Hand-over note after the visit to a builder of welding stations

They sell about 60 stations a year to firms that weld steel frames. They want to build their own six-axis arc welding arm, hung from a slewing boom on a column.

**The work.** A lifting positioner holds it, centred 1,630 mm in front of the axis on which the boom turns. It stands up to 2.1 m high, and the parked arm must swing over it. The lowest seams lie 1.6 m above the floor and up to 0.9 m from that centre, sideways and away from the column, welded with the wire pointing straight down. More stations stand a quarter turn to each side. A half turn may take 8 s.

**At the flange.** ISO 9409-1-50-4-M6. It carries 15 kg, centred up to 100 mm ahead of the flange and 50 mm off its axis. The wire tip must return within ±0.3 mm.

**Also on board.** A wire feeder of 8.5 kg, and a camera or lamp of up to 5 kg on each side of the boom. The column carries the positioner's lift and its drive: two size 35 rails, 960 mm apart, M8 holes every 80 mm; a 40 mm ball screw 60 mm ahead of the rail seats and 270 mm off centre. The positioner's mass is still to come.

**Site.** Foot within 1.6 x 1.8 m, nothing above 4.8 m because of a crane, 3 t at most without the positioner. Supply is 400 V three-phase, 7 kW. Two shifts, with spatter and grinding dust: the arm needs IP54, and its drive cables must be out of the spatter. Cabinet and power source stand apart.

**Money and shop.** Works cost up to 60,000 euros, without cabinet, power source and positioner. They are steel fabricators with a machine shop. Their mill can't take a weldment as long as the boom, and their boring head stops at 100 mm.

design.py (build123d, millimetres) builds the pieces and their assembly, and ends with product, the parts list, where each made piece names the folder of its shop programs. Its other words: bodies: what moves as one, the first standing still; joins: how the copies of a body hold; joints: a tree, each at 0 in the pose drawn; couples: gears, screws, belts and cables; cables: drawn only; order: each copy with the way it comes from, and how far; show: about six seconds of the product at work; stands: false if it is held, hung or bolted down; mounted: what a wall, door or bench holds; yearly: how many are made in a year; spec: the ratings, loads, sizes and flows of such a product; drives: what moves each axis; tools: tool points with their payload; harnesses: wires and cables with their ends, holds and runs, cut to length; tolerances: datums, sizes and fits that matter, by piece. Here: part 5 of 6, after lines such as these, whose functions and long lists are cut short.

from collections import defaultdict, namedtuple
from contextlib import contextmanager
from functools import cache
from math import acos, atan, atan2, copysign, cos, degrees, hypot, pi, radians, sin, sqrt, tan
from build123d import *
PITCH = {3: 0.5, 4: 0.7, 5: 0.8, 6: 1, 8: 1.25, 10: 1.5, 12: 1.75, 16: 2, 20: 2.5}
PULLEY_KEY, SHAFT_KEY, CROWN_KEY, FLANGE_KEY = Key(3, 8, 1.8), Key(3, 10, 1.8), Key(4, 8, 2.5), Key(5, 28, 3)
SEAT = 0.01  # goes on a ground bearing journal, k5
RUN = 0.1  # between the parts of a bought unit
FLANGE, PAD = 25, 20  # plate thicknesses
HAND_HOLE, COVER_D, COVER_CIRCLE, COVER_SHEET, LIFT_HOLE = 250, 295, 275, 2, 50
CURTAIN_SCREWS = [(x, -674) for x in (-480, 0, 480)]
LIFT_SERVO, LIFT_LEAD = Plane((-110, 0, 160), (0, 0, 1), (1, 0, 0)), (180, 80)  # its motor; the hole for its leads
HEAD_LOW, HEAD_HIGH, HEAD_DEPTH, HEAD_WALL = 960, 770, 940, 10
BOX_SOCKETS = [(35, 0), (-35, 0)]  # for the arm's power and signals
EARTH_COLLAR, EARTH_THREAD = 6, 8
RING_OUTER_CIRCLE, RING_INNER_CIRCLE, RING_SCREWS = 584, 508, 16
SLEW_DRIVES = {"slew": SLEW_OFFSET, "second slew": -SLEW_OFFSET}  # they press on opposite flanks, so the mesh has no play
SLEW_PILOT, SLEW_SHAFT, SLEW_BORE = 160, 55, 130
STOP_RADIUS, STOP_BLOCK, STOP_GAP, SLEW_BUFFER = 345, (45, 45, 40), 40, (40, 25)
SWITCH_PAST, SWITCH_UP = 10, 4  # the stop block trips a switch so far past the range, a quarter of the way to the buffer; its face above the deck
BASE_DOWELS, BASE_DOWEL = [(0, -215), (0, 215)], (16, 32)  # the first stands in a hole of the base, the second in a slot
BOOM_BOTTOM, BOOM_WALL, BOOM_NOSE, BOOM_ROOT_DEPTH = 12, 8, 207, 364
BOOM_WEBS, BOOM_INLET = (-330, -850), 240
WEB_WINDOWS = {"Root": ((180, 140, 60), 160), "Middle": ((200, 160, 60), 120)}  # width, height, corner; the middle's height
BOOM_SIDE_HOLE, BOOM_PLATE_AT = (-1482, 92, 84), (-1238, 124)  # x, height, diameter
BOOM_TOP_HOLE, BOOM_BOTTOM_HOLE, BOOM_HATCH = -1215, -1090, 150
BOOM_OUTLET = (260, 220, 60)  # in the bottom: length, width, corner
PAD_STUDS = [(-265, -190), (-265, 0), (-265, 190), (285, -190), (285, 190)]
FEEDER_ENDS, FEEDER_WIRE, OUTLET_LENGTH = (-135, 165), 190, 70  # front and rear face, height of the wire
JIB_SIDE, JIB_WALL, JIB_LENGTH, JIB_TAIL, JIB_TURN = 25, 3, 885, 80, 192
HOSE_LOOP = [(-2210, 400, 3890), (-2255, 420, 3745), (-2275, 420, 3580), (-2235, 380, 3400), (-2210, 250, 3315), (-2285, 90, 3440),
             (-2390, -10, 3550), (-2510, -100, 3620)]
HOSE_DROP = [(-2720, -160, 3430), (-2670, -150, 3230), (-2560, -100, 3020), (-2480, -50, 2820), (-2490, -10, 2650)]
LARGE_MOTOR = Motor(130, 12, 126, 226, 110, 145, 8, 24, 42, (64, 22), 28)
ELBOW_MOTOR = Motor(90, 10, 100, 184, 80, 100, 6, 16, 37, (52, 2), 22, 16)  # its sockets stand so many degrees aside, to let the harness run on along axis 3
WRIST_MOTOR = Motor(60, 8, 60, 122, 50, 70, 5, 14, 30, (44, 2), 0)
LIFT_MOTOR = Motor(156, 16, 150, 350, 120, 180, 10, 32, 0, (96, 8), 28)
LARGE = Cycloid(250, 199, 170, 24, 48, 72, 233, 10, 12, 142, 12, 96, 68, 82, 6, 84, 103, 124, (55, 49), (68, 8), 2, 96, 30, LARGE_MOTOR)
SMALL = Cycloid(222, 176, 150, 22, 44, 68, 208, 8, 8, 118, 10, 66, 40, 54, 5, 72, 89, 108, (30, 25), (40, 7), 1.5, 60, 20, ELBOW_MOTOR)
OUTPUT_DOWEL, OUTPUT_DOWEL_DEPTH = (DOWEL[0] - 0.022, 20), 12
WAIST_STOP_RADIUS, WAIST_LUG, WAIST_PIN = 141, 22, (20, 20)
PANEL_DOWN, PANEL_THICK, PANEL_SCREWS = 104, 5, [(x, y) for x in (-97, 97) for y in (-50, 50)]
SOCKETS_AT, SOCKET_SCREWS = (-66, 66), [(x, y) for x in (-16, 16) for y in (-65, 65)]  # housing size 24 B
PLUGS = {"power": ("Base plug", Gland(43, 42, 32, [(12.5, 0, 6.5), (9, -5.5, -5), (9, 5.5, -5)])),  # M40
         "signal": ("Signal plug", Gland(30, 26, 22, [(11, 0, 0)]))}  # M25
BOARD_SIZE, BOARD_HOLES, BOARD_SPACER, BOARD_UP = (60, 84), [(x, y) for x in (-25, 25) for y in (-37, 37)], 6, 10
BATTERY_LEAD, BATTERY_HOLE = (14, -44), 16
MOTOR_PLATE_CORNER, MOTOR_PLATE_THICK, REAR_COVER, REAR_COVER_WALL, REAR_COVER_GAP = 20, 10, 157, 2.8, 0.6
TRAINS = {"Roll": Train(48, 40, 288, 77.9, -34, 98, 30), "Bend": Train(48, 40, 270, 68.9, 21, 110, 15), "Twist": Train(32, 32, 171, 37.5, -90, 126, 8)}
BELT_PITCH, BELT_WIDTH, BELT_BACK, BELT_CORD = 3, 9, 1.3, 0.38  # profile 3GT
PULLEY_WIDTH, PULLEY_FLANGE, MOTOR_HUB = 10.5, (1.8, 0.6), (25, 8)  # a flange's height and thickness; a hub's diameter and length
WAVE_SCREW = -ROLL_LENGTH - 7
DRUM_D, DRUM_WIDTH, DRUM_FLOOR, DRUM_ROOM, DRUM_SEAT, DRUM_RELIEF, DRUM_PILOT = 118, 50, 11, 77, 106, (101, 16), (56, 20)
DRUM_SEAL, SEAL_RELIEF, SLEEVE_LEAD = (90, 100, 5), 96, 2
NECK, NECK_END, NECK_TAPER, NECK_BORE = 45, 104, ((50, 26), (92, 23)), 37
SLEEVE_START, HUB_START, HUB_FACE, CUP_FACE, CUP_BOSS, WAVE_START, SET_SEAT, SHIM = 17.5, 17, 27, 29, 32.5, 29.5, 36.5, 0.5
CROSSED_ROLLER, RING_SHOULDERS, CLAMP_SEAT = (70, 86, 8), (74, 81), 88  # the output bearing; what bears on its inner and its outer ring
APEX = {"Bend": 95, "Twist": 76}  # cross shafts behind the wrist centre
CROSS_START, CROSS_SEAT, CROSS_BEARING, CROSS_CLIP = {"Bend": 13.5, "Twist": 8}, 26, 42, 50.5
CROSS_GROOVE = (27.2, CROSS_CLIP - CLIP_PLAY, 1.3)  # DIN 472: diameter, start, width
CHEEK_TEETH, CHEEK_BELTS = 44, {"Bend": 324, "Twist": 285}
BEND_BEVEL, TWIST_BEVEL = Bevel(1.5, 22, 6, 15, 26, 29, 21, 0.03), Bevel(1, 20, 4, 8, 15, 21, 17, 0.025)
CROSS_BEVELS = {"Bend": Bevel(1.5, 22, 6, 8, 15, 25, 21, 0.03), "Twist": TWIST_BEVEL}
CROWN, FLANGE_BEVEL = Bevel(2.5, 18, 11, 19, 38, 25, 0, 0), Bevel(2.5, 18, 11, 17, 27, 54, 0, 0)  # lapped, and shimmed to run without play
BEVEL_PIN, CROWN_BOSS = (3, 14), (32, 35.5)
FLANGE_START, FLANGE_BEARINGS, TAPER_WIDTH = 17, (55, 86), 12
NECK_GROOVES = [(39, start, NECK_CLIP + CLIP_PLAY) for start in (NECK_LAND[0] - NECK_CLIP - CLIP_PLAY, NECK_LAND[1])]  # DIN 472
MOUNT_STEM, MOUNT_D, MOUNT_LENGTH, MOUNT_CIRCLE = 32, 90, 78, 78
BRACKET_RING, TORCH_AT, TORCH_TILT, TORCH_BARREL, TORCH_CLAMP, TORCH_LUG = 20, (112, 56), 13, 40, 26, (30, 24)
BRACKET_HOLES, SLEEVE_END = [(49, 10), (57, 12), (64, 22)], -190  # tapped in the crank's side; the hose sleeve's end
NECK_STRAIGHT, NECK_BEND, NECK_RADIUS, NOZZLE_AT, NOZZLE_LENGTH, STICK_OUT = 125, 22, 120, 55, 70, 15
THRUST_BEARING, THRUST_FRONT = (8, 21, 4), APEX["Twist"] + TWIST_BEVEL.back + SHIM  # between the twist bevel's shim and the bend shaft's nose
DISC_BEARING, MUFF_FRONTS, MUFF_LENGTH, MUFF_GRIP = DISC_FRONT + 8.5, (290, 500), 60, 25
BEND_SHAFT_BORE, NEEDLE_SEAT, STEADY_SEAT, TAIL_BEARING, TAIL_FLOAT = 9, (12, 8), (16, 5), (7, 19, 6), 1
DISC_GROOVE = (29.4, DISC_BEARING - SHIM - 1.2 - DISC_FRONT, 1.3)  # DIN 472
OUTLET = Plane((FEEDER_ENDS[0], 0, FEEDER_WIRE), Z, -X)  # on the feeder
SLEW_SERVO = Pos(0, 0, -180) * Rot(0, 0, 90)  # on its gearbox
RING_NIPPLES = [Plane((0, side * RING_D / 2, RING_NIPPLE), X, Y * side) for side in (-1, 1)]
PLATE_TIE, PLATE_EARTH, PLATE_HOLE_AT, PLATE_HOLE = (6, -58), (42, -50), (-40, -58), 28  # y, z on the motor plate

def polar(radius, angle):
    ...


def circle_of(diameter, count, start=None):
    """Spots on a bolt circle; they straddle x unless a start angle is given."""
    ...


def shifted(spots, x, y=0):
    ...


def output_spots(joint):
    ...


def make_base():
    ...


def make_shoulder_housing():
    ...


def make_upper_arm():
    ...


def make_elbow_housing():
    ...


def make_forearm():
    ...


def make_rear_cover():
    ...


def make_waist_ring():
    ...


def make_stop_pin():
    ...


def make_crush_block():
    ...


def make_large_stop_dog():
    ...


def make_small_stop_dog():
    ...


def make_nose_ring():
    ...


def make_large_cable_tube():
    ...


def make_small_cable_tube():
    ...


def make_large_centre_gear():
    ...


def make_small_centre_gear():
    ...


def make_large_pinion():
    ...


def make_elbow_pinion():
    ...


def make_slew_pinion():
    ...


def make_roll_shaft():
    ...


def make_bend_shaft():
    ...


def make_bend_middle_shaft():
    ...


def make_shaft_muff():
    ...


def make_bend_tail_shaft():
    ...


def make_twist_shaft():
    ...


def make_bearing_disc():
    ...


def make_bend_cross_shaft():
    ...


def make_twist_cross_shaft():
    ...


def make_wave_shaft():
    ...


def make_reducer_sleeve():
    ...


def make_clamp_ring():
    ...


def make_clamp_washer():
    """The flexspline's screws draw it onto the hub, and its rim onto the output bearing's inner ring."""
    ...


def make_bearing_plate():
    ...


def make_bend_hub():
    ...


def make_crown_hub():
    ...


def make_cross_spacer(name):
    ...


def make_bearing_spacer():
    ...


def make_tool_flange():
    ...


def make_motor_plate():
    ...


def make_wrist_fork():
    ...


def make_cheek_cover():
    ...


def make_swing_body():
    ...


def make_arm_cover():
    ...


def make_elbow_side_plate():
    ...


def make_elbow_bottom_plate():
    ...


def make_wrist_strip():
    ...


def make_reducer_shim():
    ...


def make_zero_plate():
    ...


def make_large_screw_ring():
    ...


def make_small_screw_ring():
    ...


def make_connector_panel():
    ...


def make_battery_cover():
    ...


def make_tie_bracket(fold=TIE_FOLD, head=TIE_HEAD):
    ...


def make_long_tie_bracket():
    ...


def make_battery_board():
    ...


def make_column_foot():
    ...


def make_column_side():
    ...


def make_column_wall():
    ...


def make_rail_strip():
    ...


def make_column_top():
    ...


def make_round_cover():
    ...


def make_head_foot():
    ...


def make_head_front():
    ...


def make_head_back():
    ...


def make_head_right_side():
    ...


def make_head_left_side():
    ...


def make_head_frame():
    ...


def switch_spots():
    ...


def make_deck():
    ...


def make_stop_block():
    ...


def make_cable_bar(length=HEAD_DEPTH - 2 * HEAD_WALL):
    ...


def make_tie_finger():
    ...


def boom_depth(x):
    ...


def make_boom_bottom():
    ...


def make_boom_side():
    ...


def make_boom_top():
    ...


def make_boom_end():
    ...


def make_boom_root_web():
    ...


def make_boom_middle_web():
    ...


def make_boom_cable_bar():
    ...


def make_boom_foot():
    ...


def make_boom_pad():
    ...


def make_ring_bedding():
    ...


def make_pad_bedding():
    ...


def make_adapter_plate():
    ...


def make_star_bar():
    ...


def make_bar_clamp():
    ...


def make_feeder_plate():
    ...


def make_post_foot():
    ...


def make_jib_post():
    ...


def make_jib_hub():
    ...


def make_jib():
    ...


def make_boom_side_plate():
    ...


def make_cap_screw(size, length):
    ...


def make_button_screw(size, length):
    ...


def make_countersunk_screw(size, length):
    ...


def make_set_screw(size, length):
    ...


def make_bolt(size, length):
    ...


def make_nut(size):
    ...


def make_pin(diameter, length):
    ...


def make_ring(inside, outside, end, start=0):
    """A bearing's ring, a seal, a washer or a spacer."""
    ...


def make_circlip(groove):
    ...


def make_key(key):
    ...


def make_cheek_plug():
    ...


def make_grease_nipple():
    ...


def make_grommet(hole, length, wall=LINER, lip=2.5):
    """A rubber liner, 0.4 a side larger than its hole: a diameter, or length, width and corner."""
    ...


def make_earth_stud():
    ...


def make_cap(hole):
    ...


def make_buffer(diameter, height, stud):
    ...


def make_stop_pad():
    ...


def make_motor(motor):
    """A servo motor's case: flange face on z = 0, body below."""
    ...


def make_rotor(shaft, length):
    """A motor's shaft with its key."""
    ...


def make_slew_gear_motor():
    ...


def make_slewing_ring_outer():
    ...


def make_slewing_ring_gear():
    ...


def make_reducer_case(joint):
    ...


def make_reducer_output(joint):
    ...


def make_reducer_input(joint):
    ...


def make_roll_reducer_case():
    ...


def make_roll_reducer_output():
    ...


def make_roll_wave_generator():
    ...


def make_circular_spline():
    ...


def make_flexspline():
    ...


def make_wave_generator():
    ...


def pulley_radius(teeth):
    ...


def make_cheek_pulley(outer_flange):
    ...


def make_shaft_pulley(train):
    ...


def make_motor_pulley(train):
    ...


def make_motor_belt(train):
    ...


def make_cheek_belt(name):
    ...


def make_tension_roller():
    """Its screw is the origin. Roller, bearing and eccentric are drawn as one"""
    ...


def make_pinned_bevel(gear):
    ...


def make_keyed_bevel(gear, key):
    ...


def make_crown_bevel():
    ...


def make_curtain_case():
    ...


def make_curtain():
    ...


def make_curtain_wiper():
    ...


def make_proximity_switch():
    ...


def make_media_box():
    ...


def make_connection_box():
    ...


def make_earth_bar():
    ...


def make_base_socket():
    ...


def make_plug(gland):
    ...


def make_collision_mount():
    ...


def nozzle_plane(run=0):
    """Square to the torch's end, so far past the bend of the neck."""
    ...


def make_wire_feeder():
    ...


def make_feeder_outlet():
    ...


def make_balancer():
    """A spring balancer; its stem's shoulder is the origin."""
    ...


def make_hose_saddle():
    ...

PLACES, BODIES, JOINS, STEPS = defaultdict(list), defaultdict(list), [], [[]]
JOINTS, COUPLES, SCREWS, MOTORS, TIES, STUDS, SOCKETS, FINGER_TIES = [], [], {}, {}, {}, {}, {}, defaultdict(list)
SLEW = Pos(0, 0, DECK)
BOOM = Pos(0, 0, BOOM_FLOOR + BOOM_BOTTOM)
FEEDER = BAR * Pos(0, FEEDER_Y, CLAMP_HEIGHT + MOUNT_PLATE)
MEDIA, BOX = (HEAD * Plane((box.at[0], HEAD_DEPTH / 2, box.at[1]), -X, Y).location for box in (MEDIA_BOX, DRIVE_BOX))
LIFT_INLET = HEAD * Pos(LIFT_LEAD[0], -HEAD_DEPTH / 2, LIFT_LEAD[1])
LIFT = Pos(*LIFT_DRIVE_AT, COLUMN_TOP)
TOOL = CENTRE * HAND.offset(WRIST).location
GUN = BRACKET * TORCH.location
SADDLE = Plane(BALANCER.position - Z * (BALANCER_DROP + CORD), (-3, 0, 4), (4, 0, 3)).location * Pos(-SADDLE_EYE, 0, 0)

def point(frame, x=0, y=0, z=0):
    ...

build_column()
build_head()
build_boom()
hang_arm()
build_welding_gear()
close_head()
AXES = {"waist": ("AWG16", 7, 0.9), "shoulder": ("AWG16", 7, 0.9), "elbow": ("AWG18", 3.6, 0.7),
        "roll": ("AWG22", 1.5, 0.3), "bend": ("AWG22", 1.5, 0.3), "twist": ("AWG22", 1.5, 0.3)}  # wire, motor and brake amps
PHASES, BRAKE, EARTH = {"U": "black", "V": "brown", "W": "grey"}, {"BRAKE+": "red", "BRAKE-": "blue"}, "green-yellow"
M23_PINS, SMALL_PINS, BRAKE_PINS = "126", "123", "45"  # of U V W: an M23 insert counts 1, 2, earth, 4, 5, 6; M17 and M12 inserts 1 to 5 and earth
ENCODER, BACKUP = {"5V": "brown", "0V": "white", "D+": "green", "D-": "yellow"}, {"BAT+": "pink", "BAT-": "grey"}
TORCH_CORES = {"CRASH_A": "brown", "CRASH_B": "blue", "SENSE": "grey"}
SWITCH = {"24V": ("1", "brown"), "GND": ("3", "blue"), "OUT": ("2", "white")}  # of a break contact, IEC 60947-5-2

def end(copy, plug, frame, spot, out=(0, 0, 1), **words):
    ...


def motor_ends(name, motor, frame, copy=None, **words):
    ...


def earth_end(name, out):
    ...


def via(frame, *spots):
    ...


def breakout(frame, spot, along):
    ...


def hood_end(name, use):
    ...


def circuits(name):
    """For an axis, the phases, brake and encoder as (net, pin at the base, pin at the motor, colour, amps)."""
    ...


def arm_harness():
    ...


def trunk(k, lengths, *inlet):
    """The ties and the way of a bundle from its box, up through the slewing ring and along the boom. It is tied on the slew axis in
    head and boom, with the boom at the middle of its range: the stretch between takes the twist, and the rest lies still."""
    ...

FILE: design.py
def drive_harness():
    holds, runs = trunk(0, (455, 700, 995), (80, 10, 240), (20, -28, 380))
    holds["box"], ends = breakout(BOX, (10, 0, -340), (0, 0, -1)), {}
    for use, x, length in zip(PLUGS, SOCKETS_AT, (500, 525)):
        ends.update({f"box {use}": hood_end("box", use), use: hood_end("base", use)})
        runs += [[f"box {use}", 246 - PLUGS[use][1].height, "box"],
                 {"via": ["web", length, *via(BOOM, (-1010, x, 20), (-1090, x, -70), (-1179, x, -130)), use], "cover": "sleeve"}]

    def cable(kind, diameter, to, cores):
        return {"kind": kind, "d": diameter, "from": f"box {to}", "to": to, "cores": [[net, pin, pin, colour, amps] for net, pin, *_, colour, amps in cores]}

    def box_socket(to, plug, x, y, length):
        ends[f"box {to}"] = end("Connection box-1", plug, BOX, (x, y, 0), (0, 0, -1), keyed=f"coded insert, ring marked {to}")
        runs.append([f"box {to}", length, "box"])

    phases, brakes, encoders = (sum(cores, []) for cores in zip(*map(circuits, AXES)))
    cables = [cable("10x1.5 screened robot cable", 12.4, "power", [*phases[:9], ("PE", "PE", EARTH, 0)]),  # an insert has two earth screws
              cable("10x0.5 screened robot cable", 8.8, "power", [*phases[9:], ("PE", "PE2", EARTH, 0)]),
              cable("12x0.5 robot cable", 9, "power", brakes), cable("12x2x0.25 screened robot cable", 11, "signal", encoders)]
    for axis, name, amps, y in ((7, "slew", 3.6, 55), (8, "second slew", 3.6, 0), (9, "lift", 7, -55)):
        power = [(f"{net}_{axis}", pin, colour, amps if net in PHASES else 0.9) for (net, colour), pin in zip((PHASES | BRAKE).items(), M23_PINS + BRAKE_PINS)]
        signals = [(f"{net}_{axis}", str(k), colour, 0.15) for k, (net, colour) in enumerate((ENCODER | BACKUP).items(), 1)]
        cables += [cable("6x1.5 screened cable", 10, f"{name} power", [*power, ("PE", "PE", EARTH, 0)]),
                   cable("3x2x0.14 screened cable", 5, f"{name} encoder", signals)]
        box_socket(f"{name} power", "M23 6", -110, y, 325)
        box_socket(f"{name} encoder", "M17 8", 110, y, 350)
    ends.update(motor_ends("lift", LIFT_MOTOR, LIFT * LIFT_SERVO.location, "Lift drive-1"))
    holds["wall"] = breakout(LIFT_INLET, (-8, -15, 4), (-1, -2, 0.5))
    runs += [["bar", 845, *via(LIFT_INLET, (-120, 330, 380), (20, 120, 40), (2, 8, 0)), "wall"],
             *(["wall", length, *via(LIFT_INLET, (-70, -65, 90), (-150, y, 145)), f"lift {use}"]
               for use, y, length in (("power", -150, 380), ("encoder", -120, 365)))]
    for name, x in SLEW_DRIVES.items():
        ends.update(motor_ends(name, LARGE_MOTOR, MOTORS[name][1] * SLEW_SERVO, exit=[0, 1, 0]))
        bend, lengths = (5, (515, 600)) if x > 0 else (-50, (535, 570))
        runs += [["bar", length, *via(SLEW, (bend, 70, -380), (0.4 * x, y, -325)), f"{name} {use}"]
                 for use, y, length in zip(("power", "encoder"), (200, 230), lengths)]
    studs = {"column": (-1, 0, 0), "head": (0, -1, 0), "boom": (1, 0, 0), "base": (2, -1, 0)}
    ends.update({f"{name} earth": earth_end(name, out) for name, out in studs.items()})
    ends["rail"] = end("Connection box-1", "ferrule", BOX, (-165, 0, 0), (0, 0, -1), row=[0, 0, 1], pitch=10)
    runs += [["rail", 330, "column earth"], ["rail", 180, "head earth"], ["rail", 400, "box"], ["web", 100, "boom earth"],
             ["web", 685, *via(BOOM, (-1000, -70, 20), (-1070, -90, -70), (-1200, -110, -180), (-1320, -120, -205)), "base earth"]]
    bonds = [["PE", f"rail.{pin}", f"{to} earth.1", f"2.5 mm2 flex {EARTH}"] for pin, to in enumerate(studs, 1)]
    for k, (x, y) in enumerate(switch_spots(), 1):
        ends[f"limit {k}"] = end(f"Proximity switch-{k}", "M12 4", SLEW, (x, y, -60), (0, 0, -1), keyed="by the length of its lead")
        box_socket(f"limit {k}", "M12 4", 160, copysign(30, x), 375)
        cables.append(cable("3x0.25 cable", 4.3, f"limit {k}", [(f"{net}_S{k}", pin, colour, 0.05) for net, (pin, colour) in SWITCH.items()]))
        runs.append(["bar", 680, *via(SLEW, (x / 4, -110, -420), (x * 0.9, -90, -280)), f"limit {k}"])
    return {"name": "Drives", "after": "Signal plug-2", "ends": ends, "holds": holds, "runs": runs, "wires": bonds, "cables": cables}


def welding_harness():
    holds, runs = trunk(1, (575, 700, 1115), (-120, 90, 190), (-10, 35, 330))
    holds["box"], ends = breakout(MEDIA, (-50, 0, -270), (-1, 0, -2)), {}
    inlets = {"current 1": ((75, 0), 235), "current 2": ((15, 0), 200), "control": ((-38, 0), 220), "wire": ((-68, 25), 290),
              "gas": ((-68, -25), 290), "water in": ((-94, 25), 295), "water out": ((-94, -25), 295)}
    holds["hatch"] = breakout(BOOM, (BOOM_TOP_HOLE, 10, boom_depth(BOOM_TOP_HOLE)), (-3, 1, 3))
    lines = {"current 1": ("M40 1", (-58, 45), 640, [(-1417, 115, 4175), (-1595, 240, 4210)]),  # the current plugs are DIN EN 60974-12
             "current 2": ("M40 1", (0, 45), 675, [(-1412, 140, 4178), (-1595, 290, 4215)]),
             "control": ("M23 12", (58, 45), 735, [(-1410, 165, 4182), (-1600, 345, 4220)]),
             "wire": ("fitting", (0, FEEDER_WIRE), 870, [(-1345, 100, 4190), (-1507, 220, 4280), (-1675, 330, 4322)]),
             "gas": ("fitting", (0, 110), 790, [(-1395, 135, 4190), (-1640, 315, 4245)]),
             "water in": ("fitting", (-45, 110), 760, [(-1400, 110, 4188), (-1640, 270, 4240)]),
             "water out": ("fitting", (45, 110), 830, [(-1390, 125, 4205), (-1640, 355, 4255)])}
    for name, (plug, spot, length, route) in lines.items():
        ends[name] = end("Wire feeder-1", plug, FEEDER, (FEEDER_ENDS[1], *spot), (1, 0, 0))
        ends[f"box {name}"] = end("Media box-1", plug, MEDIA, (*inlets[name][0], 0), (0, 0, -1))
        runs += [[f"box {name}", inlets[name][1], "box"], ["hatch", length, *via(Location(), *route), name]]
    for name in ends:
        if "current" in name:
            ends[name].update(amps=350, mm2=120)
    runs.append({"via": ["web", 405, *via(BOOM, (-1050, 20, 105)), "hatch"], "cover": "ties"})
    control = ["FEED+", "FEED-", "TACHO+", "TACHO-", "VALVE+", "VALVE-", *TORCH_CORES]
    cables = [{"kind": "10x1.0 robot cable", "d": 10.5, "from": "box control", "to": "control",
               "cores": [[net, str(k), str(k), "black", 3.6 if k < 3 else 0.2] for k, net in enumerate(control, 1)]},
              {"kind": "green PA hose 11x5, conduit for the filler wire", "d": 11, "from": "box wire", "to": "wire"},
              *({"kind": "black PU hose 10x7", "d": 10, "from": f"box {to}", "to": to} for to in ("gas", "water in", "water out"))]
    return {"name": "Welding supply", "after": "Wire feeder-1", "ends": ends, "holds": holds, "runs": runs, "cables": cables,
            "wires": [["WELD+", f"box current {k}.1", f"current {k}.1", "120 mm2 flex black", 175] for k in (1, 2)]}  # 350 A without pause


def torch_cores():
    return [[net, str(pin), str(pin), colour, 0.05] for pin, (net, colour) in enumerate(TORCH_CORES.items(), 1)]


def hose_pack():
    # Its ends are Euro central connectors. The saddle grips it and follows it on the balancer's cord; here it only passes through
    ends = {"feeder": end("Wire feeder-1", "push-pull 3", FEEDER * OUTLET.location, (0, 0, OUTLET_LENGTH), drawn="Feeder outlet-1"),
            "torch": end("Torch body-1", "push-pull 3", GUN, (0, 0, SLEEVE_END), (0, 0, -1), drawn="Hose sleeve-1")}
    route = [*via(Location(), *HOSE_LOOP), *via(SADDLE, (0, 0, 50), (0, 0, -50)), *via(Location(), *HOSE_DROP)]
    return {"name": "Hose pack", "ends": ends, "runs": [["feeder", 2900, *route, "torch"]],
            "cables": [{"kind": "black robot hose pack for a MIG torch", "d": 28, "from": "feeder", "to": "torch", "cores": torch_cores()}]}


def crash_lead():
    ends = {"mount": end("Collision mount-1", "lead", TOOL, (polar(MOUNT_D / 2, 20) + (60,)), polar(1, 20) + (0,)),
            "torch": end("Torch body-1", "M8 3", GUN, (0, 24, -32), (0, 1, 0))}
    return {"name": "Collision lead", "ends": ends, "runs": [["mount", 130, *via(TOOL, (85, 65, 55)), "torch"]],
            "cables": [{"kind": "2x0.25 cable", "d": 4, "from": "mount", "to": "torch",
                        "cores": [["CRASH_A", "1", "1", "brown", 0.05], ["CRASH_B", "2", "3", "blue", 0.05]]}]}


def loose_line(name, kind, diameter, first, last, length, route, **cores):
    return {"name": name, "ends": {"a": first, "b": last}, "runs": [["a", length, *route, "b"]],
            "cables": [{"kind": kind, "d": diameter, "from": "a", "to": "b", **cores}]}


def water_tail(name, side):
    """The torch's cooling water passes beside the central plug."""
    outlet = FEEDER * OUTLET.location
    return loose_line(name, "black PU hose 8x5", 8, end("Wire feeder-1", "fitting", outlet, (-100, 45 * side, 16)),
                      end("Feeder outlet-1", "lead", outlet, (*polar(19, 180 - 25 * side), 60), (*polar(1, 180 - 25 * side), 1.5)), 285,
                      via(outlet, (-115, 50 * side, 110), (-75, 35 * side, 150)))


def control_tail():
    """The hose pack's cores pass beside the central plug too."""
    outlet = FEEDER * OUTLET.location
    return loose_line("Control tail", "3x0.5 cable", 5.5, end("Wire feeder-1", "M12 4", outlet, (-100, 0, 16)),
                      end("Feeder outlet-1", "lead", outlet, (-24, 0, 36), (-1, 0, 1.5)), 145, via(outlet, (-75, 0, 95)), cores=torch_cores())


def sensing_lead():
    """The gas nozzle finds the seam by touch."""
    return loose_line("Sensing lead", "1x0.5 grey silicone cable", 3, end("Torch body-1", "lead", GUN, (0, -24, -28), (0, -1, 0)),
                      end("Gas nozzle-1", "lead", GUN * nozzle_plane(NOZZLE_AT).location, (0, 13, 6), (0, 1, -2)), 285,
                      via(GUN, (-15, -45, 0), (-42, -20, 50), (-35, 0, 120)), cores=[["SENSE", "1", "1", TORCH_CORES["SENSE"], 0.05]])


HARNESSES = [arm_harness(), drive_harness(), welding_harness(), hose_pack(), crash_lead(), sensing_lead(),
             water_tail("Water flow", 1), water_tail("Water return", -1), control_tail()]


# ---------------------------------------------------------------- list of pieces
ORANGE, BLUE, GREY, DARK, BLACK = "#ea4a10 paint", "#173f94 paint", "#7b838c paint", "#3c3f44 paint", "#17181a paint"
PLATE, GEAR_STEEL, CAST_ALLOY, BAR_ALLOY, SHEET_ALLOY = ("structural steel S355", "alloy steel 42CrMo4", "aluminium A356",
                                                         "aluminium 6061-T6", "aluminium 5052-H32")

MADE = [(PLATE, BLUE, "Column foot, Column side, Column wall, Rail strip, Column top, Head foot, Head front, Head back, Head left side, "
                      "Head right side, Head frame, Cable bar, Tie finger, Deck, Buffer block"),
        (PLATE, ORANGE, "Boom bottom, Boom side, Boom top, Boom end, Boom root web, Boom middle web, Boom cable bar, Boom foot, Boom pad, "
                        "Adapter plate, Stop block"),
        (PLATE, DARK, "Feeder plate, Post foot, Jib post, Jib hub, Jib"),
        (PLATE, BLACK, "Boom side plate"),
        ("steel DC01", GREY, "Round cover"),
        ("steel DC01", BLACK, "Dark round cover"),
        ("steel DC01", ORANGE, "Boom end cover, Cable duct"),
        (PLATE, "zinc steel", "Tie bracket, Long tie bracket, Waist ring, Large screw ring, Small screw ring, "
                              "Large stop dog, Small stop dog"),
        ("mild steel S235", "zinc steel", "Stop pin"),
        ("aluminium 1050-H14", "aluminium", "Crush block"),
        ("stainless steel 304", "steel", "Reducer shim"),
        ("ductile iron", DARK, "Base"),
        (CAST_ALLOY, ORANGE, "Shoulder housing, Upper arm, Elbow housing, Forearm"),
        (CAST_ALLOY, GREY, "Torch bracket"),
        (BAR_ALLOY, ORANGE, "Nose ring"),
        (BAR_ALLOY, "aluminium", "Motor plate, Bearing disc, Cheek cover, Star bar, Bar clamp, Battery cover"),
        ("aluminium 7075-T6", "aluminium", "Wrist fork, Swing body"),
        (SHEET_ALLOY, DARK, "Arm cover, Connector panel, Elbow bottom plate"),
        (SHEET_ALLOY, GREY, "Elbow side plate"),
        (SHEET_ALLOY, "aluminium", "Wrist strip, Zero plate"),
        (GEAR_STEEL, "steel", "Slew pinion, Large centre gear, Small centre gear, Large pinion, Elbow pinion, Tool flange, "
                              "Bend cross shaft, Twist cross shaft, Wave shaft, Reducer sleeve, Bend hub, Crown hub"),
        ("steel C45", "steel", "Large cable tube, Small cable tube, Roll shaft, Bend shaft, Bend middle shaft, Bend tail shaft, Shaft muff, "
                               "Bearing spacer, Bend cross spacer, Twist cross spacer, Bearing plate, Clamp ring, Clamp washer"),
        ("hardened shaft steel", "steel", "Twist shaft"),
        ("ABS", "#34373c plastic", "Rear cover"),
        ("FR4", "green", "Battery board")]
SAME_SHAPE = {"Dark round cover": "Round cover", "Boom end cover": "Round cover", "Buffer block": "Stop block"}


def bought(name, grams, finish="steel", *threads, **words):
    return {"bought": name, "grams": grams, "finish": finish, **({"threads": sum(threads, [])} if threads else {}), **words}


def thread(size, start, end, spots=((0, 0),), male=False, pitch=None, plane=Plane.XY):
    return [{"male": male, "d": size, "pitch": pitch or PITCH[size], "from": point(plane.location, x, y, start),
             "to": point(plane.location, x, y, end)} for x, y in spots]


def hub_thread(shaft, hub, level):
    return thread(4, 0.5 - shaft / 2, -hub / 2, [(0, level)], plane=Plane.YZ)


def servo(kind, name, grams, shaft):
    return {f"{kind} motor": bought(name, grams - shaft, BLACK), f"{kind} motor shaft": bought(name, shaft)}


def cycloidal(size, joint, name, grams):
    return {f"{size} reducer case": bought(name, 0.4 * grams),
            f"{size} reducer output": bought(name, 0.55 * grams, "steel", thread(joint.out_screw, 0, 26, output_spots(joint))),
            f"{size} reducer input": bought(name, 0.05 * grams, "steel", thread(joint.hub_screw, joint.gear, joint.gear - 14, circle_of(joint.hub_circle, 4)))}


def timing_pulley(teeth, shaft, grams, *threads, hub=""):
    return bought(f"timing pulley 3GT, {teeth} teeth, one flange, keyed bore {shaft}{hub}", grams, "aluminium", *threads)


def timing_belt(length):
    return bought(f"toothed belt {length}-3GT-{BELT_WIDTH}, 3 mm pitch", length // 40, "black rubber", material="rubber")


def mitre(gear, grams, fixing, *threads):
    return bought(f"case-hardened and lapped bevel gear, module {gear.module}, {gear.teeth} teeth, {fixing}", grams, "steel", *threads)


SLEWING_RING = "four-point slewing ring bearing 616 x 56, sealed, internal gear module 6, 76 teeth"
ROLL_REDUCER = "strain wave reducer size 32, 50:1, hollow shaft, sealed, with crossed roller bearing"
GEAR_SET = "strain wave reducer size 32, 50:1, 53 N m, peak 151 N m, component set with a short cup"
ROLLER_CURTAIN, WELDING_TORCH = "roller curtain 1100 x 2700 in its case", "MIG/MAG robot torch body 500 A, water-cooled"
TORCH_NECK = "torch neck 22 degrees with liner and insulator"
PIECES = {
    **{name: {"folder": SAME_SHAPE.get(name, name).lower().replace(" ", "_"), "material": material, "finish": finish}
       for material, finish, names in MADE for name in names.split(", ")},
    **SCREWS,
    **servo("Large", "AC servo motor 130 mm, IP65, 400 V 3 kW, 10 N m, peak 28 N m, 4000 rpm, brake 24 V 16 N m, absolute encoder", 12500, 290),
    **servo("Elbow", "AC servo motor 100 mm, IP65, 400 V 1.5 kW, 5 N m, peak 15 N m, 3000 rpm, brake 24 V 8 N m, absolute encoder", 6200, 120),
    **servo("Wrist", "AC servo motor 60 mm, 400 V 400 W, 1.3 N m, peak 3.8 N m, 6000 rpm, brake 24 V 1.3 N m, absolute encoder", 1600, 85),
    **servo("Slew gear", "AC servo gear motor 400 V 1.5 kW, 450 N m at the shaft of its planetary gearbox, 30 rpm, "
                         "brake 24 V 800 N m, absolute encoder", 36000, 1150),
    **cycloidal("Large", LARGE, "hollow cycloidal reducer 100C, 36.75:1, 980 N m, sealed, with angular contact main bearings", 19500),
    **cycloidal("Small", SMALL, "hollow cycloidal reducer 50C, 32.54:1, 490 N m, sealed, with angular contact main bearings", 14600),
    "Circular spline": bought(GEAR_SET, 300),
    "Flexspline": bought(GEAR_SET, 90),
    "Wave generator": bought(GEAR_SET, 140),
    "Roll reducer case": bought(ROLL_REDUCER, 1300),
    "Roll reducer output": bought(ROLL_REDUCER, 1500),
    "Roll wave generator": bought(ROLL_REDUCER, 350, "steel", hub_thread(30, 40, WAVE_SCREW)),
    "Slewing ring outer": bought(SLEWING_RING, 22000, "blackened steel", thread(12, 0, 24, circle_of(RING_OUTER_CIRCLE, RING_SCREWS)),
                                  *(thread(8, 0, -10, plane=port) for port in RING_NIPPLES)),
    "Slewing ring gear": bought(SLEWING_RING, 21000, "blackened steel"),
    **{f"Bearing {number} {ring}": {"bought": f"BEARING {number}"} for number in (607, 688, 6000, 6802, 6900, 6902) for ring in ("inner", "outer")},
    **{f"Bearing {number} {ring}": bought(name, grams) for ring in ("inner", "outer") for number, name, grams in (
        (6806, "ball bearing 6806-2RS, 30 x 42 x 7", 13), ("J09008", "sealed thin section ball bearing J09008CP0, 90 x 106 x 8", 55),
        (32904, "taper roller bearing 32904, 20 x 37 x 12", 28), ("AXK0821", "needle thrust bearing AXK0821 with two washers AS0821, 8 x 21 x 4", 3),
        ("CRBS708", "crossed roller bearing CRBS708 with one-piece rings, preloaded, 70 x 86 x 8", 54))},
    "Needle bearing": bought("drawn cup needle bearing HK0808, 8 x 12 x 8", 3),
    "Bend bevel gear": mitre(BEND_BEVEL, 48, "keyed bore 15", hub_thread(BEND_BEVEL.bore, BEND_BEVEL.hub, BEND_BEVEL.pin)),
    "Bend cross bevel gear": mitre(CROSS_BEVELS["Bend"], 32, "bore 8"),
    "Twist bevel gear": mitre(TWIST_BEVEL, 16, "bore 8"),
    "Crown bevel gear": mitre(CROWN, 95, "with a keyed boss"),
    "Flange bevel gear": mitre(FLANGE_BEVEL, 135, "keyed bore 17"),
    **{f"{kind} pulley": timing_pulley(CHEEK_TEETH, 10, 34, hub=f", hub on the {side} side") for kind, side in (("Wave", "flanged"), ("Cross", "open"))},
    **{f"{name} pulley": timing_pulley(t.teeth, t.shaft, 28, hub_thread(t.shaft, 2 * pulley_radius(t.teeth) - 3, PULLEY_WIDTH / 2), hub=hub)
       for (name, t), hub in zip(TRAINS.items(), ("", ", hub counterbored 16", ", with a boss"))},
    **{f"{name} motor pulley": timing_pulley(t.driver, WRIST_MOTOR.shaft, 32, hub_thread(WRIST_MOTOR.shaft, MOTOR_HUB[0], PULLEY_WIDTH / 2),
                                             hub=", with a hub") for name, t in TRAINS.items()},
    **{f"{name} motor belt": timing_belt(train.belt) for name, train in TRAINS.items()},
    **{f"{name} cheek belt": timing_belt(length) for name, length in CHEEK_BELTS.items()},
    "Tension roller": bought("eccentric belt tensioning roller 22 x 9.5 with ball bearing", 20),
    **{f"Key {key.width}x{key.width}x{key.length}": bought(f"parallel key DIN 6885 A {key.width} x {key.width} x {key.length}", grams)
       for key, grams in ((PULLEY_KEY, 0.5), (SHAFT_KEY, 0.7), (CROWN_KEY, 0.9), (FLANGE_KEY, 5))},
    "Bevel pin": bought("coiled spring pin ISO 8748, heavy duty, 3 x 14", 0.6, material="spring steel"),
    **{f"{place} shim": bought(f"shim rings DIN 988, {sizes}, stacked to {stack}", grams)
       for place, sizes, stack, grams in (("Bevel", "15 x 19", 2.5, 2), ("Mitre", "17 x 24", 1, 2), ("Twist", "8 x 14", SHIM, 0.4),
                                          ("Cross", "19 x 26", SHIM, 1), ("Disc", "22 x 28", SHIM, 1))},
    "Mitre washer": bought("heavy washer DIN 7349 M8, 8.4 x 21 x 4", 9),
    "Pulley washer": bought("shaft end washer 4.3 x 16 x 1.2", 2),
    "Pulley spacer": bought("steel spacer ring 10 x 14 x 3", 2),
    "Cheek plug": bought("press-in blanking plug for a 16 mm hole", 2, "nickel"),
    "Jib spacer": bought("steel spacer 13 x 18, cut to 18.7", 18, "zinc steel"),
    **{f"{place} grommet": bought(name, grams, "black rubber", material="rubber EPDM")
       for place, name, grams in (("Head", "rubber grommet for a 50 mm hole", 8), ("Deck", "rubber edge liner for a 130 mm hole", 45),
                                  ("Hatch", "rubber edge liner for a 150 mm hole", 22), ("Outlet", "rubber edge liner, 860 mm round", 55),
                                  ("Bottom", "rubber edge liner for a 240 mm hole", 48), ("Root web", "rubber edge liner, 540 mm round", 26),
                                  ("Middle web", "rubber edge liner, 620 mm round", 30),
                                  ("Battery", "slit rubber grommet for a 16 mm hole and a 9 mm cable", 2),
                                  ("Tube", "rubber edge liner for a 49 mm hole", 5),
                                  ("Plate", "slit rubber grommet for a 28 mm hole and a 14 mm cable", 8))},
    **{f"Circlip {size}": bought(f"circlip DIN 472, {size} x {thick}", 2, "blackened steel", flexible=True, material="spring steel")
       for size, thick in ((26, 1.2), (28, 1.2), (37, 1.5))},
    **{piece: bought(f"radial shaft seal FKM {sizes}", grams, "brown rubber", material="rubber FKM")
       for piece, sizes, grams in (("Large tube seal", "55 x 68 x 8", 16), ("Small tube seal", "30 x 40 x 7", 7), ("Flange seal", "25 x 37 x 5", 5),
                                   ("Drum seal", "90 x 100 x 5", 12))},
    **{f"Dowel {sizes}": {"bought": f"ISO2338 {sizes}"} for sizes in ("16x32", "10x24", "6x16", "4x22", "4x12")},
    "Dowel 10x20": bought("parallel pin ISO 2338, 10 h8 x 20", 12),
    **{f"Stud M{size}x80": {"bought": f"ROD M{size}x80"} for size in (16, 20)},
    **{f"Washer M{size}": {"bought": f"ISO7089 M{size}"} for size in (4, 16, 20)},
    **{f"Nut M{size}": {"bought": f"ISO4032 M{size}"} for size in (8, 16, 20)},
    **{f"{place} bedding": bought("steel-filled epoxy resin for bedding machines, 130 N/mm2", grams, "#55575a plastic", material="epoxy resin")
       for place, grams in (("Ring", 290), ("Pad", 980))},
    "Board spacer": bought("brass spacer 3.2 x 6 x 6", 1, "brass"),
    "Earth stud": bought("earth stud M6 with nut", 12, "brass", thread(6, 0, -EARTH_THREAD, male=True)),
    "Grease nipple": bought("grease nipple DIN 71412 M8", 5, "zinc steel", thread(8, 0, -6, male=True)),
    "Hole cap": bought("rubber blanking plug for a 50 mm hole", 10, "black rubber", material="rubber EPDM"),
    "Boom cap": bought("rubber blanking plug for an 84 mm hole", 22, "black rubber", material="rubber EPDM"),
    "Slew buffer": bought("polyurethane stop buffer 40 x 25 with stud M10", 60, "black plastic", thread(10, 0, -18, male=True)),
    "Stop pad": bought("polyurethane pad 21 x 9 x 3", 1, "black rubber", material="polyurethane rubber"),
    "Stop sleeve": bought("polyurethane tube 20 x 24, cut to 19", 3, "black rubber", material="polyurethane rubber"),
    "Proximity switch": bought("inductive proximity switch M12, range 4 mm, 24 V, PNP break contact, with M12 socket", 30, "nickel",
                               thread(12, SWITCH_UP, -FLANGE, male=True, pitch=1)),
    "Media box": bought("feed-through box for two welding cables, feeder control, filler wire, gas and water", 4500, DARK),
    "Connection box": bought("wired connection box 400 x 220 x 150, 500 V, with an earth rail, 3 M23, 3 M17 and 2 M12 sockets and two cut-outs 24 B",
                             7500, DARK, *(thread(4, 0, 8, shifted(SOCKET_SCREWS, *spot)) for spot in BOX_SOCKETS)),
    "Earth bar": bought("tinned brass earth bar with 10 screw terminals for 4 mm2", 85, "nickel"),
    "Base socket": bought("heavy-duty connector size 24 B, bulkhead housing with 64-pole insert 500 V 16 A and locking clips", 330, GREY),
    "Base plug": bought("heavy-duty connector size 24 B, high hood with 64-pole insert, gland M40 with a seal for cables of 12.5, 9 and 9", 520, GREY),
    "Signal plug": bought("heavy-duty connector size 24 B, high hood with 64-pole insert, gland M25 for a cable of 11", 420, GREY),
    "Lift drive": bought("brushless AC servo gear motor 400 V 3 kW of the positioner's lift, keyed hollow shaft 32 with thrust bearings", 46000, BLACK),
    "Curtain case": bought(ROLLER_CURTAIN, 6000, BLACK, thread(8, 0, -12, [(x, 0) for x, y in CURTAIN_SCREWS])),
    "Curtain": bought(ROLLER_CURTAIN, 7000, "#24262a plastic"),
    "Curtain wiper": bought(ROLLER_CURTAIN, 210, "aluminium"),
    "Collision mount": bought("torch collision mount with magnetic coupling and break contact, flange ISO 9409-1-50", 950, "nickel",
                              thread(5, MOUNT_STEM, MOUNT_STEM + 14, circle_of(MOUNT_CIRCLE, 4))),
    "Torch body": bought(WELDING_TORCH, 520, "#b8291c plastic", thread(36, TORCH_CLAMP / 2 - 1, 60, male=True, pitch=1.5), thread(18, 60, 40, pitch=1.5)),
    "Hose sleeve": bought(WELDING_TORCH, 110, "black plastic"),
    "Torch nut": bought("union nut of the torch, M36", 80, "#c8401f plastic", thread(36, 0, 50, pitch=1.5)),
    "Torch neck": bought(TORCH_NECK, 380, BLACK, thread(18, 60, 42, male=True, pitch=1.5),
                         thread(8, 0, -10, plane=nozzle_plane(NOZZLE_AT + 14)), thread(20, 0, 14, male=True, pitch=1, plane=nozzle_plane(NOZZLE_AT))),
    "Neck insulator": bought(TORCH_NECK, 30, "#e4e0d6 plastic"),
    "Contact tip": bought("contact tip M8 with 1.2 mm wire", 35, "copper", thread(8, 14, 6, male=True)),
    "Gas nozzle": bought("conical gas nozzle 17 mm", 90, "nickel", thread(20, 0, 16, pitch=1)),
    "Wire feeder": bought("four-roll wire feeder 42 V 150 W with gas valve", 8500, BLACK, thread(33, 0, 16, male=True, pitch=2, plane=OUTLET)),
    "Feeder outlet": bought("Euro central plug of the hose pack", 200, "#c8401f plastic", thread(33, 0, 18, pitch=2, plane=OUTLET)),
    "Balancer": bought("spring balancer 2 to 4 kg, 2 m of cord", 700, "#dedcd2 plastic", thread(8, 15, JIB_SIDE + 10, male=True)),
    "Hose saddle": bought("hose pack saddle for 30 mm", 90, "#d9a514 plastic"),
}
PIECES["Boom pad"]["threads"] = thread(20, 0, PAD, PAD_STUDS)


def copies(piece, shape):
    return [where * shape for where in PLACES[piece]]


if __name__ == "__main__":
    assembly = Compound(children=[
        *copies("Column foot", make_column_foot()),  # Column foot
        *copies("Column wall", make_column_wall()),  # Column wall
        *copies("Rail strip", make_rail_strip()),  # Rail strip
        *copies("Column side", make_column_side()),  # Column side
        *copies("Column top", make_column_top()),  # Column top
        *copies("Round cover", make_round_cover()),  # Round cover
        *copies("Button screw M6x10", make_button_screw(6, 10)),  # Button screw M6x10
        *copies("Hole cap", make_cap(LIFT_HOLE)),  # Hole cap
        *copies("Curtain case", make_curtain_case()),  # Curtain case
        *copies("Curtain", make_curtain()),  # Curtain
        *copies("Curtain wiper", make_curtain_wiper()),  # Curtain wiper
        *copies("Cap screw M8x30", make_cap_screw(8, 30)),  # Cap screw M8x30
        *copies("Earth stud", make_earth_stud()),  # Earth stud
        *copies("Head foot", make_head_foot()),  # Head foot
        *copies("Head left side", make_head_left_side()),  # Head left side
        *copies("Head right side", make_head_right_side()),  # Head right side
        *copies("Head back", make_head_back()),  # Head back
        *copies("Cable bar", make_cable_bar()),  # Cable bar
        *copies("Tie finger", make_tie_finger()),  # Tie finger
        *copies("Head front", make_head_front()),  # Head front
        *copies("Head frame", make_head_frame()),  # Head frame
        *copies("Bolt M20x45", make_bolt(20, 45)),  # Bolt M20x45
        *copies("Bolt M16x80", make_bolt(16, 80)),  # Bolt M16x80
        *copies("Nut M16", make_nut(16)),  # Nut M16
        *copies("Head grommet", make_grommet(LIFT_HOLE, HEAD_WALL + 2)),  # Head grommet
        *copies("Media box", make_media_box()),  # Media box
        *copies("Connection box", make_connection_box()),  # Connection box
        *copies("Button screw M6x12", make_button_screw(6, 12)),  # Button screw M6x12
        *copies("Boom bottom", make_boom_bottom()),  # Boom bottom
        *copies("Boom end", make_boom_end()),  # Boom end
        *copies("Boom root web", make_boom_root_web()),  # Boom root web
        *copies("Boom middle web", make_boom_middle_web()),  # Boom middle web
        *copies("Boom side", make_boom_side()),  # Boom side
        *copies("Boom cable bar", make_boom_cable_bar()),  # Boom cable bar
        *copies("Boom top", make_boom_top()),  # Boom top
        *copies("Boom pad", make_boom_pad()),  # Boom pad
        *copies("Boom foot", make_boom_foot()),  # Boom foot
        *copies("Stop block", make_stop_block()),  # Stop block
        *copies("Bottom grommet", make_grommet(BOOM_INLET, BOOM_BOTTOM + 2)),  # Bottom grommet
        *copies("Ring bedding", make_ring_bedding()),  # Ring bedding
        *copies("Slewing ring gear", make_slewing_ring_gear()),  # Slewing ring gear
        *copies("Slewing ring outer", make_slewing_ring_outer()),  # Slewing ring outer
        *copies("Cap screw M12x50", make_cap_screw(12, 50)),  # Cap screw M12x50
        *copies("Grease nipple", make_grease_nipple()),  # Grease nipple
        *copies("Deck", make_deck()),  # Deck
        *copies("Buffer block", make_stop_block()),  # Buffer block
        *copies("Slew buffer", make_buffer(*SLEW_BUFFER, 10)),  # Slew buffer
        *copies("Deck grommet", make_grommet(SLEW_BORE, FLANGE + 2)),  # Deck grommet
        *copies("Proximity switch", make_proximity_switch()),  # Proximity switch
        *copies("Dowel 10x24", make_pin(10, 24)),  # Dowel 10x24
        *copies("Dowel 10x20", make_pin(*OUTPUT_DOWEL)),  # Dowel 10x20
        *copies("Boom cap", make_cap(BOOM_SIDE_HOLE[2])),  # Boom cap
        *copies("Cap screw M12x45", make_cap_screw(12, 45)),  # Cap screw M12x45
        *copies("Slew gear motor", make_slew_gear_motor()),  # Slew gear motor
        *copies("Slew gear motor shaft", make_rotor(SLEW_SHAFT, 77)),  # Slew gear motor shaft
        *copies("Slew pinion", make_slew_pinion()),  # Slew pinion
        *copies("Set screw M6x6", make_set_screw(6, 6)),  # Set screw M6x6
        *copies("Cap screw M12x40", make_cap_screw(12, 40)),  # Cap screw M12x40
        *copies("Stud M16x80", make_pin(16, -80)),  # Stud M16x80
        *copies("Washer M16", make_ring(17, 30, 3)),  # Washer M16
        *copies("Hatch grommet", make_grommet(BOOM_HATCH, BOOM_WALL + 2)),  # Hatch grommet
        *copies("Outlet grommet", make_grommet(BOOM_OUTLET, BOOM_BOTTOM + 2)),  # Outlet grommet
        *copies("Root web grommet", make_grommet(WEB_WINDOWS["Root"][0], BOOM_WALL + 2)),  # Root web grommet
        *copies("Middle web grommet", make_grommet(WEB_WINDOWS["Middle"][0], BOOM_WALL + 2)),  # Middle web grommet
        *copies("Boom side plate", make_boom_side_plate()),  # Boom side plate
        *copies("Bolt M8x16", make_bolt(8, 16)),  # Bolt M8x16
        *copies("Stud M20x80", make_pin(20, -80)),  # Stud M20x80
        *copies("Shoulder housing", make_shoulder_housing()),  # Shoulder housing
        *copies("Long tie bracket", make_long_tie_bracket()),  # Long tie bracket
        *copies("Cap screw M5x12", make_cap_screw(5, 12)),  # Cap screw M5x12
        *copies("Tie bracket", make_tie_bracket()),  # Tie bracket
        *copies("Large tube seal", make_ring(LARGE.tube[0], *LARGE.seal)),  # Large tube seal
        *copies("Large reducer case", make_reducer_case(LARGE)),  # Large reducer case
        *copies("Large reducer output", make_reducer_output(LARGE)),  # Large reducer output
        *copies("Large reducer input", make_reducer_input(LARGE)),  # Large reducer input
        *copies("Large centre gear", make_large_centre_gear()),  # Large centre gear
        *copies("Cap screw M6x20", make_cap_screw(6, 20)),  # Cap screw M6x20
        *copies("Waist ring", make_waist_ring()),  # Waist ring
        *copies("Cap screw M10x50", make_cap_screw(10, 50)),  # Cap screw M10x50
        *copies("Stop pin", make_stop_pin()),  # Stop pin
        *copies("Stop sleeve", make_ring(WAIST_PIN[0] - 3 * RUN, 24, 19)),  # Stop sleeve
        *copies("Large motor", make_motor(LARGE_MOTOR)),  # Large motor
        *copies("Large motor shaft", make_rotor(LARGE_MOTOR.shaft, LARGE_MOTOR.shaft_length)),  # Large motor shaft
        *copies("Large pinion", make_large_pinion()),  # Large pinion
        *copies("Cap screw M8x25", make_cap_screw(8, 25)),  # Cap screw M8x25
        *copies("Large stop dog", make_large_stop_dog()),  # Large stop dog
        *copies("Countersunk screw M10x50", make_countersunk_screw(10, 50)),  # Countersunk screw M10x50
        *copies("Cap screw M10x40", make_cap_screw(10, 40)),  # Cap screw M10x40
        *copies("Zero plate", make_zero_plate()),  # Zero plate
        *copies("Button screw M5x10", make_button_screw(5, 10)),  # Button screw M5x10
        *copies("Base", make_base()),  # Base
        *copies("Large cable tube", make_large_cable_tube()),  # Large cable tube
        *copies("Tube grommet", make_grommet(LARGE.tube[1], 4, lip=3.5)),  # Tube grommet
        *copies("Upper arm", make_upper_arm()),  # Upper arm
        *copies("Crush block", make_crush_block()),  # Crush block
        *copies("Stop pad", make_stop_pad()),  # Stop pad
        *copies("Button screw M4x12", make_button_screw(4, 12)),  # Button screw M4x12
        *copies("Small cable tube", make_small_cable_tube()),  # Small cable tube
        *copies("Large screw ring", make_large_screw_ring()),  # Large screw ring
        *copies("Elbow housing", make_elbow_housing()),  # Elbow housing
        *copies("Small tube seal", make_ring(SMALL.tube[0], *SMALL.seal)),  # Small tube seal
        *copies("Small reducer case", make_reducer_case(SMALL)),  # Small reducer case
        *copies("Small reducer output", make_reducer_output(SMALL)),  # Small reducer output
        *copies("Small reducer input", make_reducer_input(SMALL)),  # Small reducer input
        *copies("Small centre gear", make_small_centre_gear()),  # Small centre gear
        *copies("Cap screw M5x20", make_cap_screw(5, 20)),  # Cap screw M5x20
        *copies("Small stop dog", make_small_stop_dog()),  # Small stop dog
        *copies("Cap screw M8x45", make_cap_screw(8, 45)),  # Cap screw M8x45
        *copies("Countersunk screw M8x45", make_countersunk_screw(8, 45)),  # Countersunk screw M8x45
        *copies("Cap screw M8x35", make_cap_screw(8, 35)),  # Cap screw M8x35
        *copies("Elbow motor", make_motor(ELBOW_MOTOR)),  # Elbow motor
        *copies("Elbow motor shaft", make_rotor(ELBOW_MOTOR.shaft, ELBOW_MOTOR.shaft_length)),  # Elbow motor shaft
        *copies("Elbow pinion", make_elbow_pinion()),  # Elbow pinion
        *copies("Set screw M4x4", make_set_screw(4, 4)),  # Set screw M4x4
        *copies("Bearing 6806 inner", make_ring(30, 34, 7)),  # Bearing 6806 inner
        *copies("Bearing 6806 outer", make_ring(34 + RUN, 42, 7)),  # Bearing 6806 outer
        *copies("Roll reducer case", make_roll_reducer_case()),  # Roll reducer case
        *copies("Roll reducer output", make_roll_reducer_output()),  # Roll reducer output
        *copies("Roll wave generator", make_roll_wave_generator()),  # Roll wave generator
        *copies("Roll shaft", make_roll_shaft()),  # Roll shaft
        *copies("Key 3x3x10", make_key(SHAFT_KEY)),  # Key 3x3x10
        *copies("Bearing 6802 inner", make_ring(15, 17.9, 5)),  # Bearing 6802 inner
        *copies("Bearing 6802 outer", make_ring(17.9 + RUN, 24, 5)),  # Bearing 6802 outer
        *copies("Nose ring", make_nose_ring()),  # Nose ring
        *copies("Cap screw M5x55", make_cap_screw(5, 55)),  # Cap screw M5x55
        *copies("Forearm", make_forearm()),  # Forearm
        *copies("Cap screw M6x55", make_cap_screw(6, 55)),  # Cap screw M6x55
        *copies("Twist shaft", make_twist_shaft()),  # Twist shaft
        *copies("Bearing 688 inner", make_ring(8, 10.6, 5)),  # Bearing 688 inner
        *copies("Bearing 688 outer", make_ring(10.6 + RUN, 16, 5)),  # Bearing 688 outer
        *copies("Shaft muff", make_shaft_muff()),  # Shaft muff
        *copies("Bend middle shaft", make_bend_middle_shaft()),  # Bend middle shaft
        *copies("Bend tail shaft", make_bend_tail_shaft()),  # Bend tail shaft
        *copies("Bend shaft", make_bend_shaft()),  # Bend shaft
        *copies("Needle bearing", make_ring(8 + 2 * SEAT, NEEDLE_SEAT[0] + 2 * SEAT, NEEDLE_SEAT[1])),  # Needle bearing
        *copies("Bearing disc", make_bearing_disc()),  # Bearing disc
        *copies("Bearing 6902 inner", make_ring(15, 19.2, 7)),  # Bearing 6902 inner
        *copies("Bearing 6902 outer", make_ring(19.2 + RUN, 28, 7)),  # Bearing 6902 outer
        *copies("Circlip 28", make_circlip(DISC_GROOVE)),  # Circlip 28
        *copies("Disc shim", make_ring(22, 28 - RUN, SHIM)),  # Disc shim
        *copies("Bevel shim", make_ring(15.1, 19, DISC_BEARING - APEX["Bend"] - BEND_BEVEL.back)),  # Bevel shim
        *copies("Bearing AXK0821 inner", make_ring(*THRUST_BEARING[:2], 1)),  # Bearing AXK0821 inner
        *copies("Bearing AXK0821 outer", make_ring(THRUST_BEARING[0] + RUN, *THRUST_BEARING[1:], start=1)),  # Bearing AXK0821 outer
        *copies("Twist shim", make_ring(8.1, 14, SHIM)),  # Twist shim
        *copies("Bend bevel gear", make_keyed_bevel(BEND_BEVEL, SHAFT_KEY)),  # Bend bevel gear
        *copies("Twist bevel gear", make_pinned_bevel(TWIST_BEVEL)),  # Twist bevel gear
        *copies("Bevel pin", make_ring(1.5, BEVEL_PIN[0] + RUN, BEVEL_PIN[1])),  # Bevel pin
        *copies("Wrist fork", make_wrist_fork()),  # Wrist fork
        *copies("Swing body", make_swing_body()),  # Swing body
        *copies("Flange bevel gear", make_keyed_bevel(FLANGE_BEVEL, FLANGE_KEY)),  # Flange bevel gear
        *copies("Mitre shim", make_ring(17.1, 24, 1)),  # Mitre shim
        *copies("Bearing 32904 inner", make_ring(20, 28.5, TAPER_WIDTH)),  # Bearing 32904 inner
        *copies("Bearing 32904 outer", make_ring(28.5 + RUN, 37, TAPER_WIDTH)),  # Bearing 32904 outer
        *copies("Circlip 37", make_circlip(NECK_GROOVES[0])),  # Circlip 37
        *copies("Bearing spacer", make_bearing_spacer()),  # Bearing spacer
        *copies("Flange seal", make_ring(25, NECK_BORE, 5)),  # Flange seal
        *copies("Tool flange", make_tool_flange()),  # Tool flange
        *copies("Key 5x5x28", make_key(FLANGE_KEY)),  # Key 5x5x28
        *copies("Mitre washer", make_ring(8.4, 21, 4)),  # Mitre washer
        *copies("Cap screw M8x20", make_cap_screw(8, 20)),  # Cap screw M8x20
        *copies("Set screw M10x10", make_set_screw(10, 10)),  # Set screw M10x10
        *copies("Drum seal", make_ring(*DRUM_SEAL)),  # Drum seal
        *copies("Bearing J09008 inner", make_ring(90, 97.5, 8)),  # Bearing J09008 inner
        *copies("Bearing J09008 outer", make_ring(97.5 + RUN, DRUM_SEAT, 8)),  # Bearing J09008 outer
        *copies("Reducer shim", make_reducer_shim()),  # Reducer shim
        *copies("Bend hub", make_bend_hub()),  # Bend hub
        *copies("Bearing 6900 inner", make_ring(10, 13.8, 6)),  # Bearing 6900 inner
        *copies("Bearing 6900 outer", make_ring(13.8 + RUN, 22, 6)),  # Bearing 6900 outer
        *copies("Bearing CRBS708 inner", make_ring(CROSSED_ROLLER[0], 77, CROSSED_ROLLER[2])),  # Bearing CRBS708 inner
        *copies("Bearing CRBS708 outer", make_ring(77 + RUN, *CROSSED_ROLLER[1:])),  # Bearing CRBS708 outer
        *copies("Reducer sleeve", make_reducer_sleeve()),  # Reducer sleeve
        *copies("Clamp ring", make_clamp_ring()),  # Clamp ring
        *copies("Clamp washer", make_clamp_washer()),  # Clamp washer
        *copies("Flexspline", make_flexspline()),  # Flexspline
        *copies("Circular spline", make_circular_spline()),  # Circular spline
        *copies("Wave shaft", make_wave_shaft()),  # Wave shaft
        *copies("Wave generator", make_wave_generator()),  # Wave generator
        *copies("Button screw M4x6", make_button_screw(4, 6)),  # Button screw M4x6
        *copies("Bearing 6000 inner", make_ring(10, 15.1, 8)),  # Bearing 6000 inner
        *copies("Bearing 6000 outer", make_ring(15.1 + RUN, 26, 8)),  # Bearing 6000 outer
        *copies("Bearing plate", make_bearing_plate()),  # Bearing plate
        *copies("Key 3x3x8", make_key(PULLEY_KEY)),  # Key 3x3x8
        *copies("Wave pulley", make_cheek_pulley(outer_flange=False)),  # Wave pulley
        *copies("Pulley washer", make_ring(4.3, 16, 1.2)),  # Pulley washer
        *copies("Button screw M4x10", make_button_screw(4, 10)),  # Button screw M4x10
        *copies("Cap screw M4x25", make_cap_screw(4, 25)),  # Cap screw M4x25
        *copies("Cap screw M4x14", make_cap_screw(4, 14)),  # Cap screw M4x14
        *copies("Crown hub", make_crown_hub()),  # Crown hub
        *copies("Crown bevel gear", make_crown_bevel()),  # Crown bevel gear
        *copies("Key 4x4x8", make_key(CROWN_KEY)),  # Key 4x4x8
        *copies("Twist cross shaft", make_twist_cross_shaft()),  # Twist cross shaft
        *copies("Pulley spacer", make_ring(10.1, 14, 3)),  # Pulley spacer
        *copies("Cross shim", make_ring(19, CROSS_SEAT - RUN, SHIM)),  # Cross shim
        *copies("Bend cross spacer", make_cross_spacer("Bend")),  # Bend cross spacer
        *copies("Twist cross spacer", make_cross_spacer("Twist")),  # Twist cross spacer
        *copies("Circlip 26", make_circlip(CROSS_GROOVE)),  # Circlip 26
        *copies("Twist cheek belt", make_cheek_belt("Twist")),  # Twist cheek belt
        *copies("Cross pulley", make_cheek_pulley(outer_flange=True)),  # Cross pulley
        *copies("Tension roller", make_tension_roller()),  # Tension roller
        *copies("Button screw M5x16", make_button_screw(5, 16)),  # Button screw M5x16
        *copies("Cheek cover", make_cheek_cover()),  # Cheek cover
        *copies("Button screw M4x20", make_button_screw(4, 20)),  # Button screw M4x20
        *copies("Wrist strip", make_wrist_strip()),  # Wrist strip
        *copies("Button screw M4x25", make_button_screw(4, 25)),  # Button screw M4x25
        *copies("Cheek plug", make_cheek_plug()),  # Cheek plug
        *copies("Bend cross bevel gear", make_pinned_bevel(CROSS_BEVELS["Bend"])),  # Bend cross bevel gear
        *copies("Bend cross shaft", make_bend_cross_shaft()),  # Bend cross shaft
        *copies("Bend cheek belt", make_cheek_belt("Bend")),  # Bend cheek belt
        *copies("Cap screw M6x25", make_cap_screw(6, 25)),  # Cap screw M6x25
        *copies("Roll pulley", make_shaft_pulley(TRAINS["Roll"])),  # Roll pulley
        *copies("Roll motor belt", make_motor_belt(TRAINS["Roll"])),  # Roll motor belt
        *copies("Bend pulley", make_shaft_pulley(TRAINS["Bend"])),  # Bend pulley
        *copies("Bend motor belt", make_motor_belt(TRAINS["Bend"])),  # Bend motor belt
        *copies("Twist pulley", make_shaft_pulley(TRAINS["Twist"])),  # Twist pulley
        *copies("Twist motor belt", make_motor_belt(TRAINS["Twist"])),  # Twist motor belt
        *copies("Bearing 607 inner", make_ring(TAIL_BEARING[0], 10.8, TAIL_BEARING[2])),  # Bearing 607 inner
        *copies("Bearing 607 outer", make_ring(10.8 + RUN, *TAIL_BEARING[1:])),  # Bearing 607 outer
        *copies("Motor plate", make_motor_plate()),  # Motor plate
        *copies("Cap screw M5x16", make_cap_screw(5, 16)),  # Cap screw M5x16
        *copies("Dowel 4x22", make_pin(4, 22)),  # Dowel 4x22
        *copies("Wrist motor", make_motor(WRIST_MOTOR)),  # Wrist motor
        *copies("Wrist motor shaft", make_rotor(WRIST_MOTOR.shaft, WRIST_MOTOR.shaft_length)),  # Wrist motor shaft
        *copies("Roll motor pulley", make_motor_pulley(TRAINS["Roll"])),  # Roll motor pulley
        *copies("Washer M4", make_ring(4.3, 9, 0.8)),  # Washer M4
        *copies("Cap screw M4x16", make_cap_screw(4, 16)),  # Cap screw M4x16
        *copies("Bend motor pulley", make_motor_pulley(TRAINS["Bend"])),  # Bend motor pulley
        *copies("Twist motor pulley", make_motor_pulley(TRAINS["Twist"])),  # Twist motor pulley
        *copies("Set screw M8x8", make_set_screw(8, 8)),  # Set screw M8x8
        *copies("Button screw M8x10", make_button_screw(8, 10)),  # Button screw M8x10

        *copies("Elbow side plate", make_elbow_side_plate()),  # Elbow side plate
        *copies("Button screw M4x8", make_button_screw(4, 8)),  # Button screw M4x8
        *copies("Elbow bottom plate", make_elbow_bottom_plate()),  # Elbow bottom plate
        *copies("Small screw ring", make_small_screw_ring()),  # Small screw ring
        *copies("Cap screw M10x45", make_cap_screw(10, 45)),  # Cap screw M10x45
        *copies("Connector panel", make_connector_panel()),  # Connector panel
        *copies("Earth bar", make_earth_bar()),  # Earth bar
        *copies("Base socket", make_base_socket()),  # Base socket
        *copies("Cap screw M4x10", make_cap_screw(4, 10)),  # Cap screw M4x10
        *copies("Battery grommet", make_grommet(BATTERY_HOLE, PANEL_THICK, wall=3.5)),  # Battery grommet
        *copies("Board spacer", make_ring(3.2, 6, BOARD_SPACER)),  # Board spacer
        *copies("Battery board", make_battery_board()),  # Battery board
        *copies("Cap screw M3x12", make_cap_screw(3, 12)),  # Cap screw M3x12
        *copies("Button screw M6x16", make_button_screw(6, 16)),  # Button screw M6x16
        *copies("Battery cover", make_battery_cover()),  # Battery cover
        *copies("Arm cover", make_arm_cover()),  # Arm cover
        *copies("Plate grommet", make_grommet(PLATE_HOLE, MOTOR_PLATE_THICK, wall=7)),  # Plate grommet
        *copies("Rear cover", make_rear_cover()),  # Rear cover
        *copies("Adapter plate", make_adapter_plate()),  # Adapter plate
        *copies("Dowel 16x32", make_pin(*BASE_DOWEL)),  # Dowel 16x32
        *copies("Set screw M12x20", make_set_screw(12, 20)),  # Set screw M12x20
        *copies("Pad bedding", make_pad_bedding()),  # Pad bedding
        *copies("Cap screw M16x35", make_cap_screw(16, 35)),  # Cap screw M16x35
        *copies("Washer M20", make_ring(21, 37, 3)),  # Washer M20
        *copies("Nut M20", make_nut(20)),  # Nut M20
        *copies("Base plug", make_plug(PLUGS["power"][1])),  # Base plug
        *copies("Signal plug", make_plug(PLUGS["signal"][1])),  # Signal plug
        *copies("Bar clamp", make_bar_clamp()),  # Bar clamp
        *copies("Star bar", make_star_bar()),  # Star bar
        *copies("Post foot", make_post_foot()),  # Post foot
        *copies("Jib post", make_jib_post()),  # Jib post
        *copies("Jib hub", make_jib_hub()),  # Jib hub
        *copies("Cap screw M8x90", make_cap_screw(8, 90)),  # Cap screw M8x90
        *copies("Feeder plate", make_feeder_plate()),  # Feeder plate
        *copies("Cap screw M8x80", make_cap_screw(8, 80)),  # Cap screw M8x80
        *copies("Wire feeder", make_wire_feeder()),  # Wire feeder
        *copies("Feeder outlet", make_feeder_outlet()),  # Feeder outlet
        *copies("Jib", make_jib()),  # Jib
        *copies("Jib spacer", make_ring(13, 18, JIB_SIDE - 2 * JIB_WALL - 3 * RUN)),  # Jib spacer
        *copies("Balancer", make_balancer()),  # Balancer
        *copies("Nut M8", make_nut(8)),  # Nut M8
        *copies("Hose saddle", make_hose_saddle()),  # Hose saddle
        *copies("Dowel 6x16", make_pin(6, 16)),  # Dowel 6x16
        *copies("Collision mount", make_collision_mount()),  # Collision mount
